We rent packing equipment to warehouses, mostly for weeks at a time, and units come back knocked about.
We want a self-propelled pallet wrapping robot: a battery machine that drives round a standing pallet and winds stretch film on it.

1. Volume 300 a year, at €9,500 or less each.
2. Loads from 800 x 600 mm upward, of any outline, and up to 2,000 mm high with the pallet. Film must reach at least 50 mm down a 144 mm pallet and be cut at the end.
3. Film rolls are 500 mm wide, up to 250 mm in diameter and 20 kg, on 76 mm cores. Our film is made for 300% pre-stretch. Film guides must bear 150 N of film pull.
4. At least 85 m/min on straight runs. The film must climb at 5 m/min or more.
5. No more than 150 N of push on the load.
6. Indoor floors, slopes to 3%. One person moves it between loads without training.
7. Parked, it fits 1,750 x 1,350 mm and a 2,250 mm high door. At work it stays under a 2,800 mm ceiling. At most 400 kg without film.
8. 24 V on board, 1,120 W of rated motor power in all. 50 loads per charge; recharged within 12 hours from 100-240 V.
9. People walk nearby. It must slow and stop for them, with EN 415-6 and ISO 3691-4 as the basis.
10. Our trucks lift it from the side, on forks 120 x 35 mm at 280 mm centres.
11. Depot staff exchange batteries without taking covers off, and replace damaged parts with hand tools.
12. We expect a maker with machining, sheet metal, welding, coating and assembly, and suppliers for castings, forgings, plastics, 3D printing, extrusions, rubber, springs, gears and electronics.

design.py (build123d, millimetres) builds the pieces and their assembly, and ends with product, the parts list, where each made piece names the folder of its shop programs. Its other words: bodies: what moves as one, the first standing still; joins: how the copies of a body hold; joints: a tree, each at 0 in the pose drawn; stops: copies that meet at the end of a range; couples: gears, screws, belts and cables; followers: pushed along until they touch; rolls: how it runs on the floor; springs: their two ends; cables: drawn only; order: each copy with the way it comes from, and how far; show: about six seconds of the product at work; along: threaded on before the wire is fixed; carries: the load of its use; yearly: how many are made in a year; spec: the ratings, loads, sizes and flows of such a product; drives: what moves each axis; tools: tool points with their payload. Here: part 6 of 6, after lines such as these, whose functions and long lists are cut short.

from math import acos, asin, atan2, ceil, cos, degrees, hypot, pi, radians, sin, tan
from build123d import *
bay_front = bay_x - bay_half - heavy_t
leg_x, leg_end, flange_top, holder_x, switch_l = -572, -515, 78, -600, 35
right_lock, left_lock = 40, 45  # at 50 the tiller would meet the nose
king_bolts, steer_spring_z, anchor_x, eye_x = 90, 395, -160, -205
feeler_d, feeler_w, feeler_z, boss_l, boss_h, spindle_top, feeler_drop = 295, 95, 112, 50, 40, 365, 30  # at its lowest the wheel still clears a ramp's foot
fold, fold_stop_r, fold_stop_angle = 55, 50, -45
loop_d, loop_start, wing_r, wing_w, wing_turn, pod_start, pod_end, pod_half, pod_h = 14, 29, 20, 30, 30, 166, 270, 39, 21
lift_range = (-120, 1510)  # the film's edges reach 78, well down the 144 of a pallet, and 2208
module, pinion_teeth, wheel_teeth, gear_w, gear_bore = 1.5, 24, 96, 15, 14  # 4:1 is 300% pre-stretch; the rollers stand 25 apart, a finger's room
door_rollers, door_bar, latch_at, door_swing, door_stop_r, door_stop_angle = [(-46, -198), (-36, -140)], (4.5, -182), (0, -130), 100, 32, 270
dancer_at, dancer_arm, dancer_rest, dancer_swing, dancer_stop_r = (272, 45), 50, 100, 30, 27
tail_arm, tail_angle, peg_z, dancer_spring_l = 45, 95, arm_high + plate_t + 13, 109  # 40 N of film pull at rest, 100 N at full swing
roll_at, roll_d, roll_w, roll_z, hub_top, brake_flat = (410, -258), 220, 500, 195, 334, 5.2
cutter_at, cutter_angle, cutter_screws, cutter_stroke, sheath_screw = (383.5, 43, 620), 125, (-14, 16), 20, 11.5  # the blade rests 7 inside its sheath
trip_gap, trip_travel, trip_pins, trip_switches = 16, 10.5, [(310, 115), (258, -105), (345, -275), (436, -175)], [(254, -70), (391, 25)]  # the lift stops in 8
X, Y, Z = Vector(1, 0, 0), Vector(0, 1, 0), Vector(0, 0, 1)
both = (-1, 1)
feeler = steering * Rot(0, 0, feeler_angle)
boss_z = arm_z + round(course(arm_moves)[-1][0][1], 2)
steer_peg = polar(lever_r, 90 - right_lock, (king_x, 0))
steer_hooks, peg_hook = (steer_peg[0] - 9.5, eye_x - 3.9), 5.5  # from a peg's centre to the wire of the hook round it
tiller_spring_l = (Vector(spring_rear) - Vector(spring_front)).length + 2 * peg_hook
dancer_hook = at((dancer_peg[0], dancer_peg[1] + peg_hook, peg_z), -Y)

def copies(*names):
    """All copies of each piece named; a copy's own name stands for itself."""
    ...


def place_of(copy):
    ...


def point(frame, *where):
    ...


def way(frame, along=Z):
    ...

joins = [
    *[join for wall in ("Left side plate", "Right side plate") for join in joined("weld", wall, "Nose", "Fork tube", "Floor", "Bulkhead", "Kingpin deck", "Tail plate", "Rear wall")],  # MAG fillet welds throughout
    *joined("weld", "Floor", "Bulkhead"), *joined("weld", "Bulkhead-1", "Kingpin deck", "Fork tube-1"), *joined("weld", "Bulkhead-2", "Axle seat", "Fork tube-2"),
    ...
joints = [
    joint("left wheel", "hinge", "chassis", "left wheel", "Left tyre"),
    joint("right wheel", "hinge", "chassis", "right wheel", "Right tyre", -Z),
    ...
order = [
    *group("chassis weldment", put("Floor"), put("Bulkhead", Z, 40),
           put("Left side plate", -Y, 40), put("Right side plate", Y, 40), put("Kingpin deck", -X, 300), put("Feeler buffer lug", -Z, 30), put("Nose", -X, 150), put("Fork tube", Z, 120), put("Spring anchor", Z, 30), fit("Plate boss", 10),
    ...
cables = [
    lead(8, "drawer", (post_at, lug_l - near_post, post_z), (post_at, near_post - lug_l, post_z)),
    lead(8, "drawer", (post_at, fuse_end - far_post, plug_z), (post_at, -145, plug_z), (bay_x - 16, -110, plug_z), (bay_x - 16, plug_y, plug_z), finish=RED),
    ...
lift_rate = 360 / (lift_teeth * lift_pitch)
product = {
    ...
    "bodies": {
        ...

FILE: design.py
        "dancer idler": copies("Idler tube-4", "Idler outer ring-4", "Idler outer ring-8"),
        "door": copies("Idler inner ring-2", "Idler inner ring-3", "Idler inner ring-6", "Idler inner ring-7", "Idler pin-1", "Idler pin-2", "Idler pin-4", "Idler pin-5", "Idler screw-1",
            "Idler screw-2", "Idler screw-4", "Idler screw-5", "Door arm", "Door tube", "Door bar", "Door guard", "Guard washer", "Guard screw", "Door bush", "Latch nut", "Latch body"),
        "latch pin": copies("Latch pin"),
        "cutter": copies("Cutter plunger", "Cutter blade", "Blade screw"),
        "roll": copies("Lower hub outer ring", "Upper hub outer ring", "Roll hub", "Film core", "Film roll"),
    },
    "joins": joins,
    "joints": joints,
    "stops": [
        {"joint": "steering", "at": 0, "between": ["Feeler stub-1", "Feeler buffer-1"]}, {"joint": "steering", "at": right_lock + left_lock, "between": ["Feeler stub-1", "Steering buffer-1"]},
        {"joint": "tiller", "at": 0, "between": ["Tiller striker-1", "Tiller buffer-1"]}, {"joint": "tiller", "at": fold, "between": ["Tiller cheek-1", "Fold stop-1"]},
        {"joint": "feeler height", "at": -feeler_drop, "between": ["Feeler stop pin-1", "Feeler boss-1"]}, {"joint": "feeler height", "at": boss_z - boss_h / 2 - feeler_z - 56, "between": ["Feeler sleeve-1", "Feeler boss-1"]},
        {"joint": "trip plate", "at": 0, "between": ["Trip pin-1", "Carriage base-1"]}, {"joint": "trip plate", "at": trip_travel, "between": ["Trip plate-1", "Spindle screw-1"]},
        *[{"joint": "throttle", "at": s * wing_turn, "between": ["Thumb wing-1", "Grip loop-1"]} for s in both],
        {"joint": "rear runner", "at": 0, "between": ["Drawer buffer-1", "Right side plate-1"]},
        {"joint": "lift", "at": lift_range[0], "between": ["Slide tube-1", "Lift buffer-1"]}, {"joint": "lift", "at": lift_range[1], "between": ["Slide tube-1", "Lift buffer-3"]},
        *[{"joint": "dancer", "at": end, "between": ["Dancer arm-1", "Stop pin-2"]} for end in (0, dancer_swing)],
        *[{"joint": "door", "at": end, "between": ["Door arm-1", "Stop pin-1"]} for end in (0, door_swing)],
    ],
    "couples": [
        {"follows": "head shaft", "drive": "lift", "ratio": -lift_rate, "between": ["Head sprocket-1", "Chain lug-1"], "belt": "Lift chain-1"},  # the shaft drives the slide, and the chain travels with its anchor link
        {"follows": "foot sprocket", "drive": "head shaft", "between": ["Foot sprocket-1", "Head sprocket-1"], "belt": "Lift chain-1"},
        {"follows": "fast roller", "drive": "stretch motor", "between": ["Roller sprocket-1", "Motor sprocket-1"], "belt": "Drive chain-1"},
        {"follows": "slow roller", "drive": "fast roller", "ratio": -pinion_teeth / wheel_teeth, "between": ["Gear wheel-1", "Pinion-1"]},
    ],
    "followers": [{"joint": f"trip plunger {k}", "between": [f"Trip plunger-{k}", "Trip plate-1"], "toward": 1} for k in (1, 2)],
    "springs": [
        {"copy": "Steering spring-1", "from": ["steering head", [steer_hooks[0], steer_peg[1], steer_spring_z]], "to": ["chassis", [steer_hooks[1], steer_peg[1], steer_spring_z]]},
        *[{"copy": copy, "from": ["steering head", point(place_of(copy))], "to": ["tiller", point(place_of(copy), 0, 0, tiller_spring_l)]} for copy in copies("Tiller spring")],
        *[{"copy": copy, "from": ["bumper", point(place_of(copy))], "to": ["chassis", point(place_of(copy), 0, 0, bay_front - leg_x)]} for copy in copies("Bumper spring")],
        {"copy": "Dancer spring-1", "from": ["dancer", point(dancer_hook)], "to": ["carriage", point(dancer_hook, 0, 0, dancer_spring_l)]},
    ],
    "rolls": {"along": [-1, 0, 0], "wheels": [["left wheel", "Left tyre-1"], ["right wheel", "Right tyre-1"]]},
    "drives": [
        *[{"joint": f"{hand} wheel", "by": ["Traction motor-1", f"Half shaft-{k}"], "rated": 14, "peak": 42, "speed": 950, "brake": True} for k, hand in ((1, "left"), (2, "right"))],  # one motor and brake, shared by the differential
        {"joint": "lift", "by": ["Lift motor-1", "Worm wheel-1"], "rated": 840, "peak": 1300, "speed": 108, "brake": True},
        {"joint": "stretch motor", "by": ["Stretch motor-1", "Stretch motor shaft-1"], "rated": 4.2, "peak": 10, "speed": 3600},
        {"joint": "cutter", "by": ["Cutter solenoid-1", "Cutter plunger-1"], "rated": 10, "peak": 20, "speed": 400},
    ],
    "tools": [{"on": "Roll hub-1", "at": [*roll_at, roll_z], "payload_kg": 20}],
    "carries": [{"on": ["Roll hub-1"], "newtons": 200}],
    "cables": cables,
    "order": order,
    "show": [
        {"move": {"steering": right_lock, "lift": lift_range[0]}, "seconds": 1},
        {"move": {"roll": 900, "lift": lift_range[1], "stretch motor": 2160, "dancer": 20}, "seconds": 2.5, "steady": True},
        {"move": {"lift": 0, "stretch motor": 4320, "steering": 0, "dancer": 0}, "seconds": 2, "steady": True},
        {"move": {"cutter": cutter_stroke}, "seconds": 0.25}, {"move": {"cutter": 0}, "seconds": 0.25},
    ],
    "spec": {"grams": 335000, "volts": 24, "watts": 1120,
             "loads": [{"on": "Feeler tyre-1", "newtons": 150, "way": way(feeler, Y)}, {"on": "Idler tube-1", "newtons": 150, "way": [0, 1, 0]}]},
}
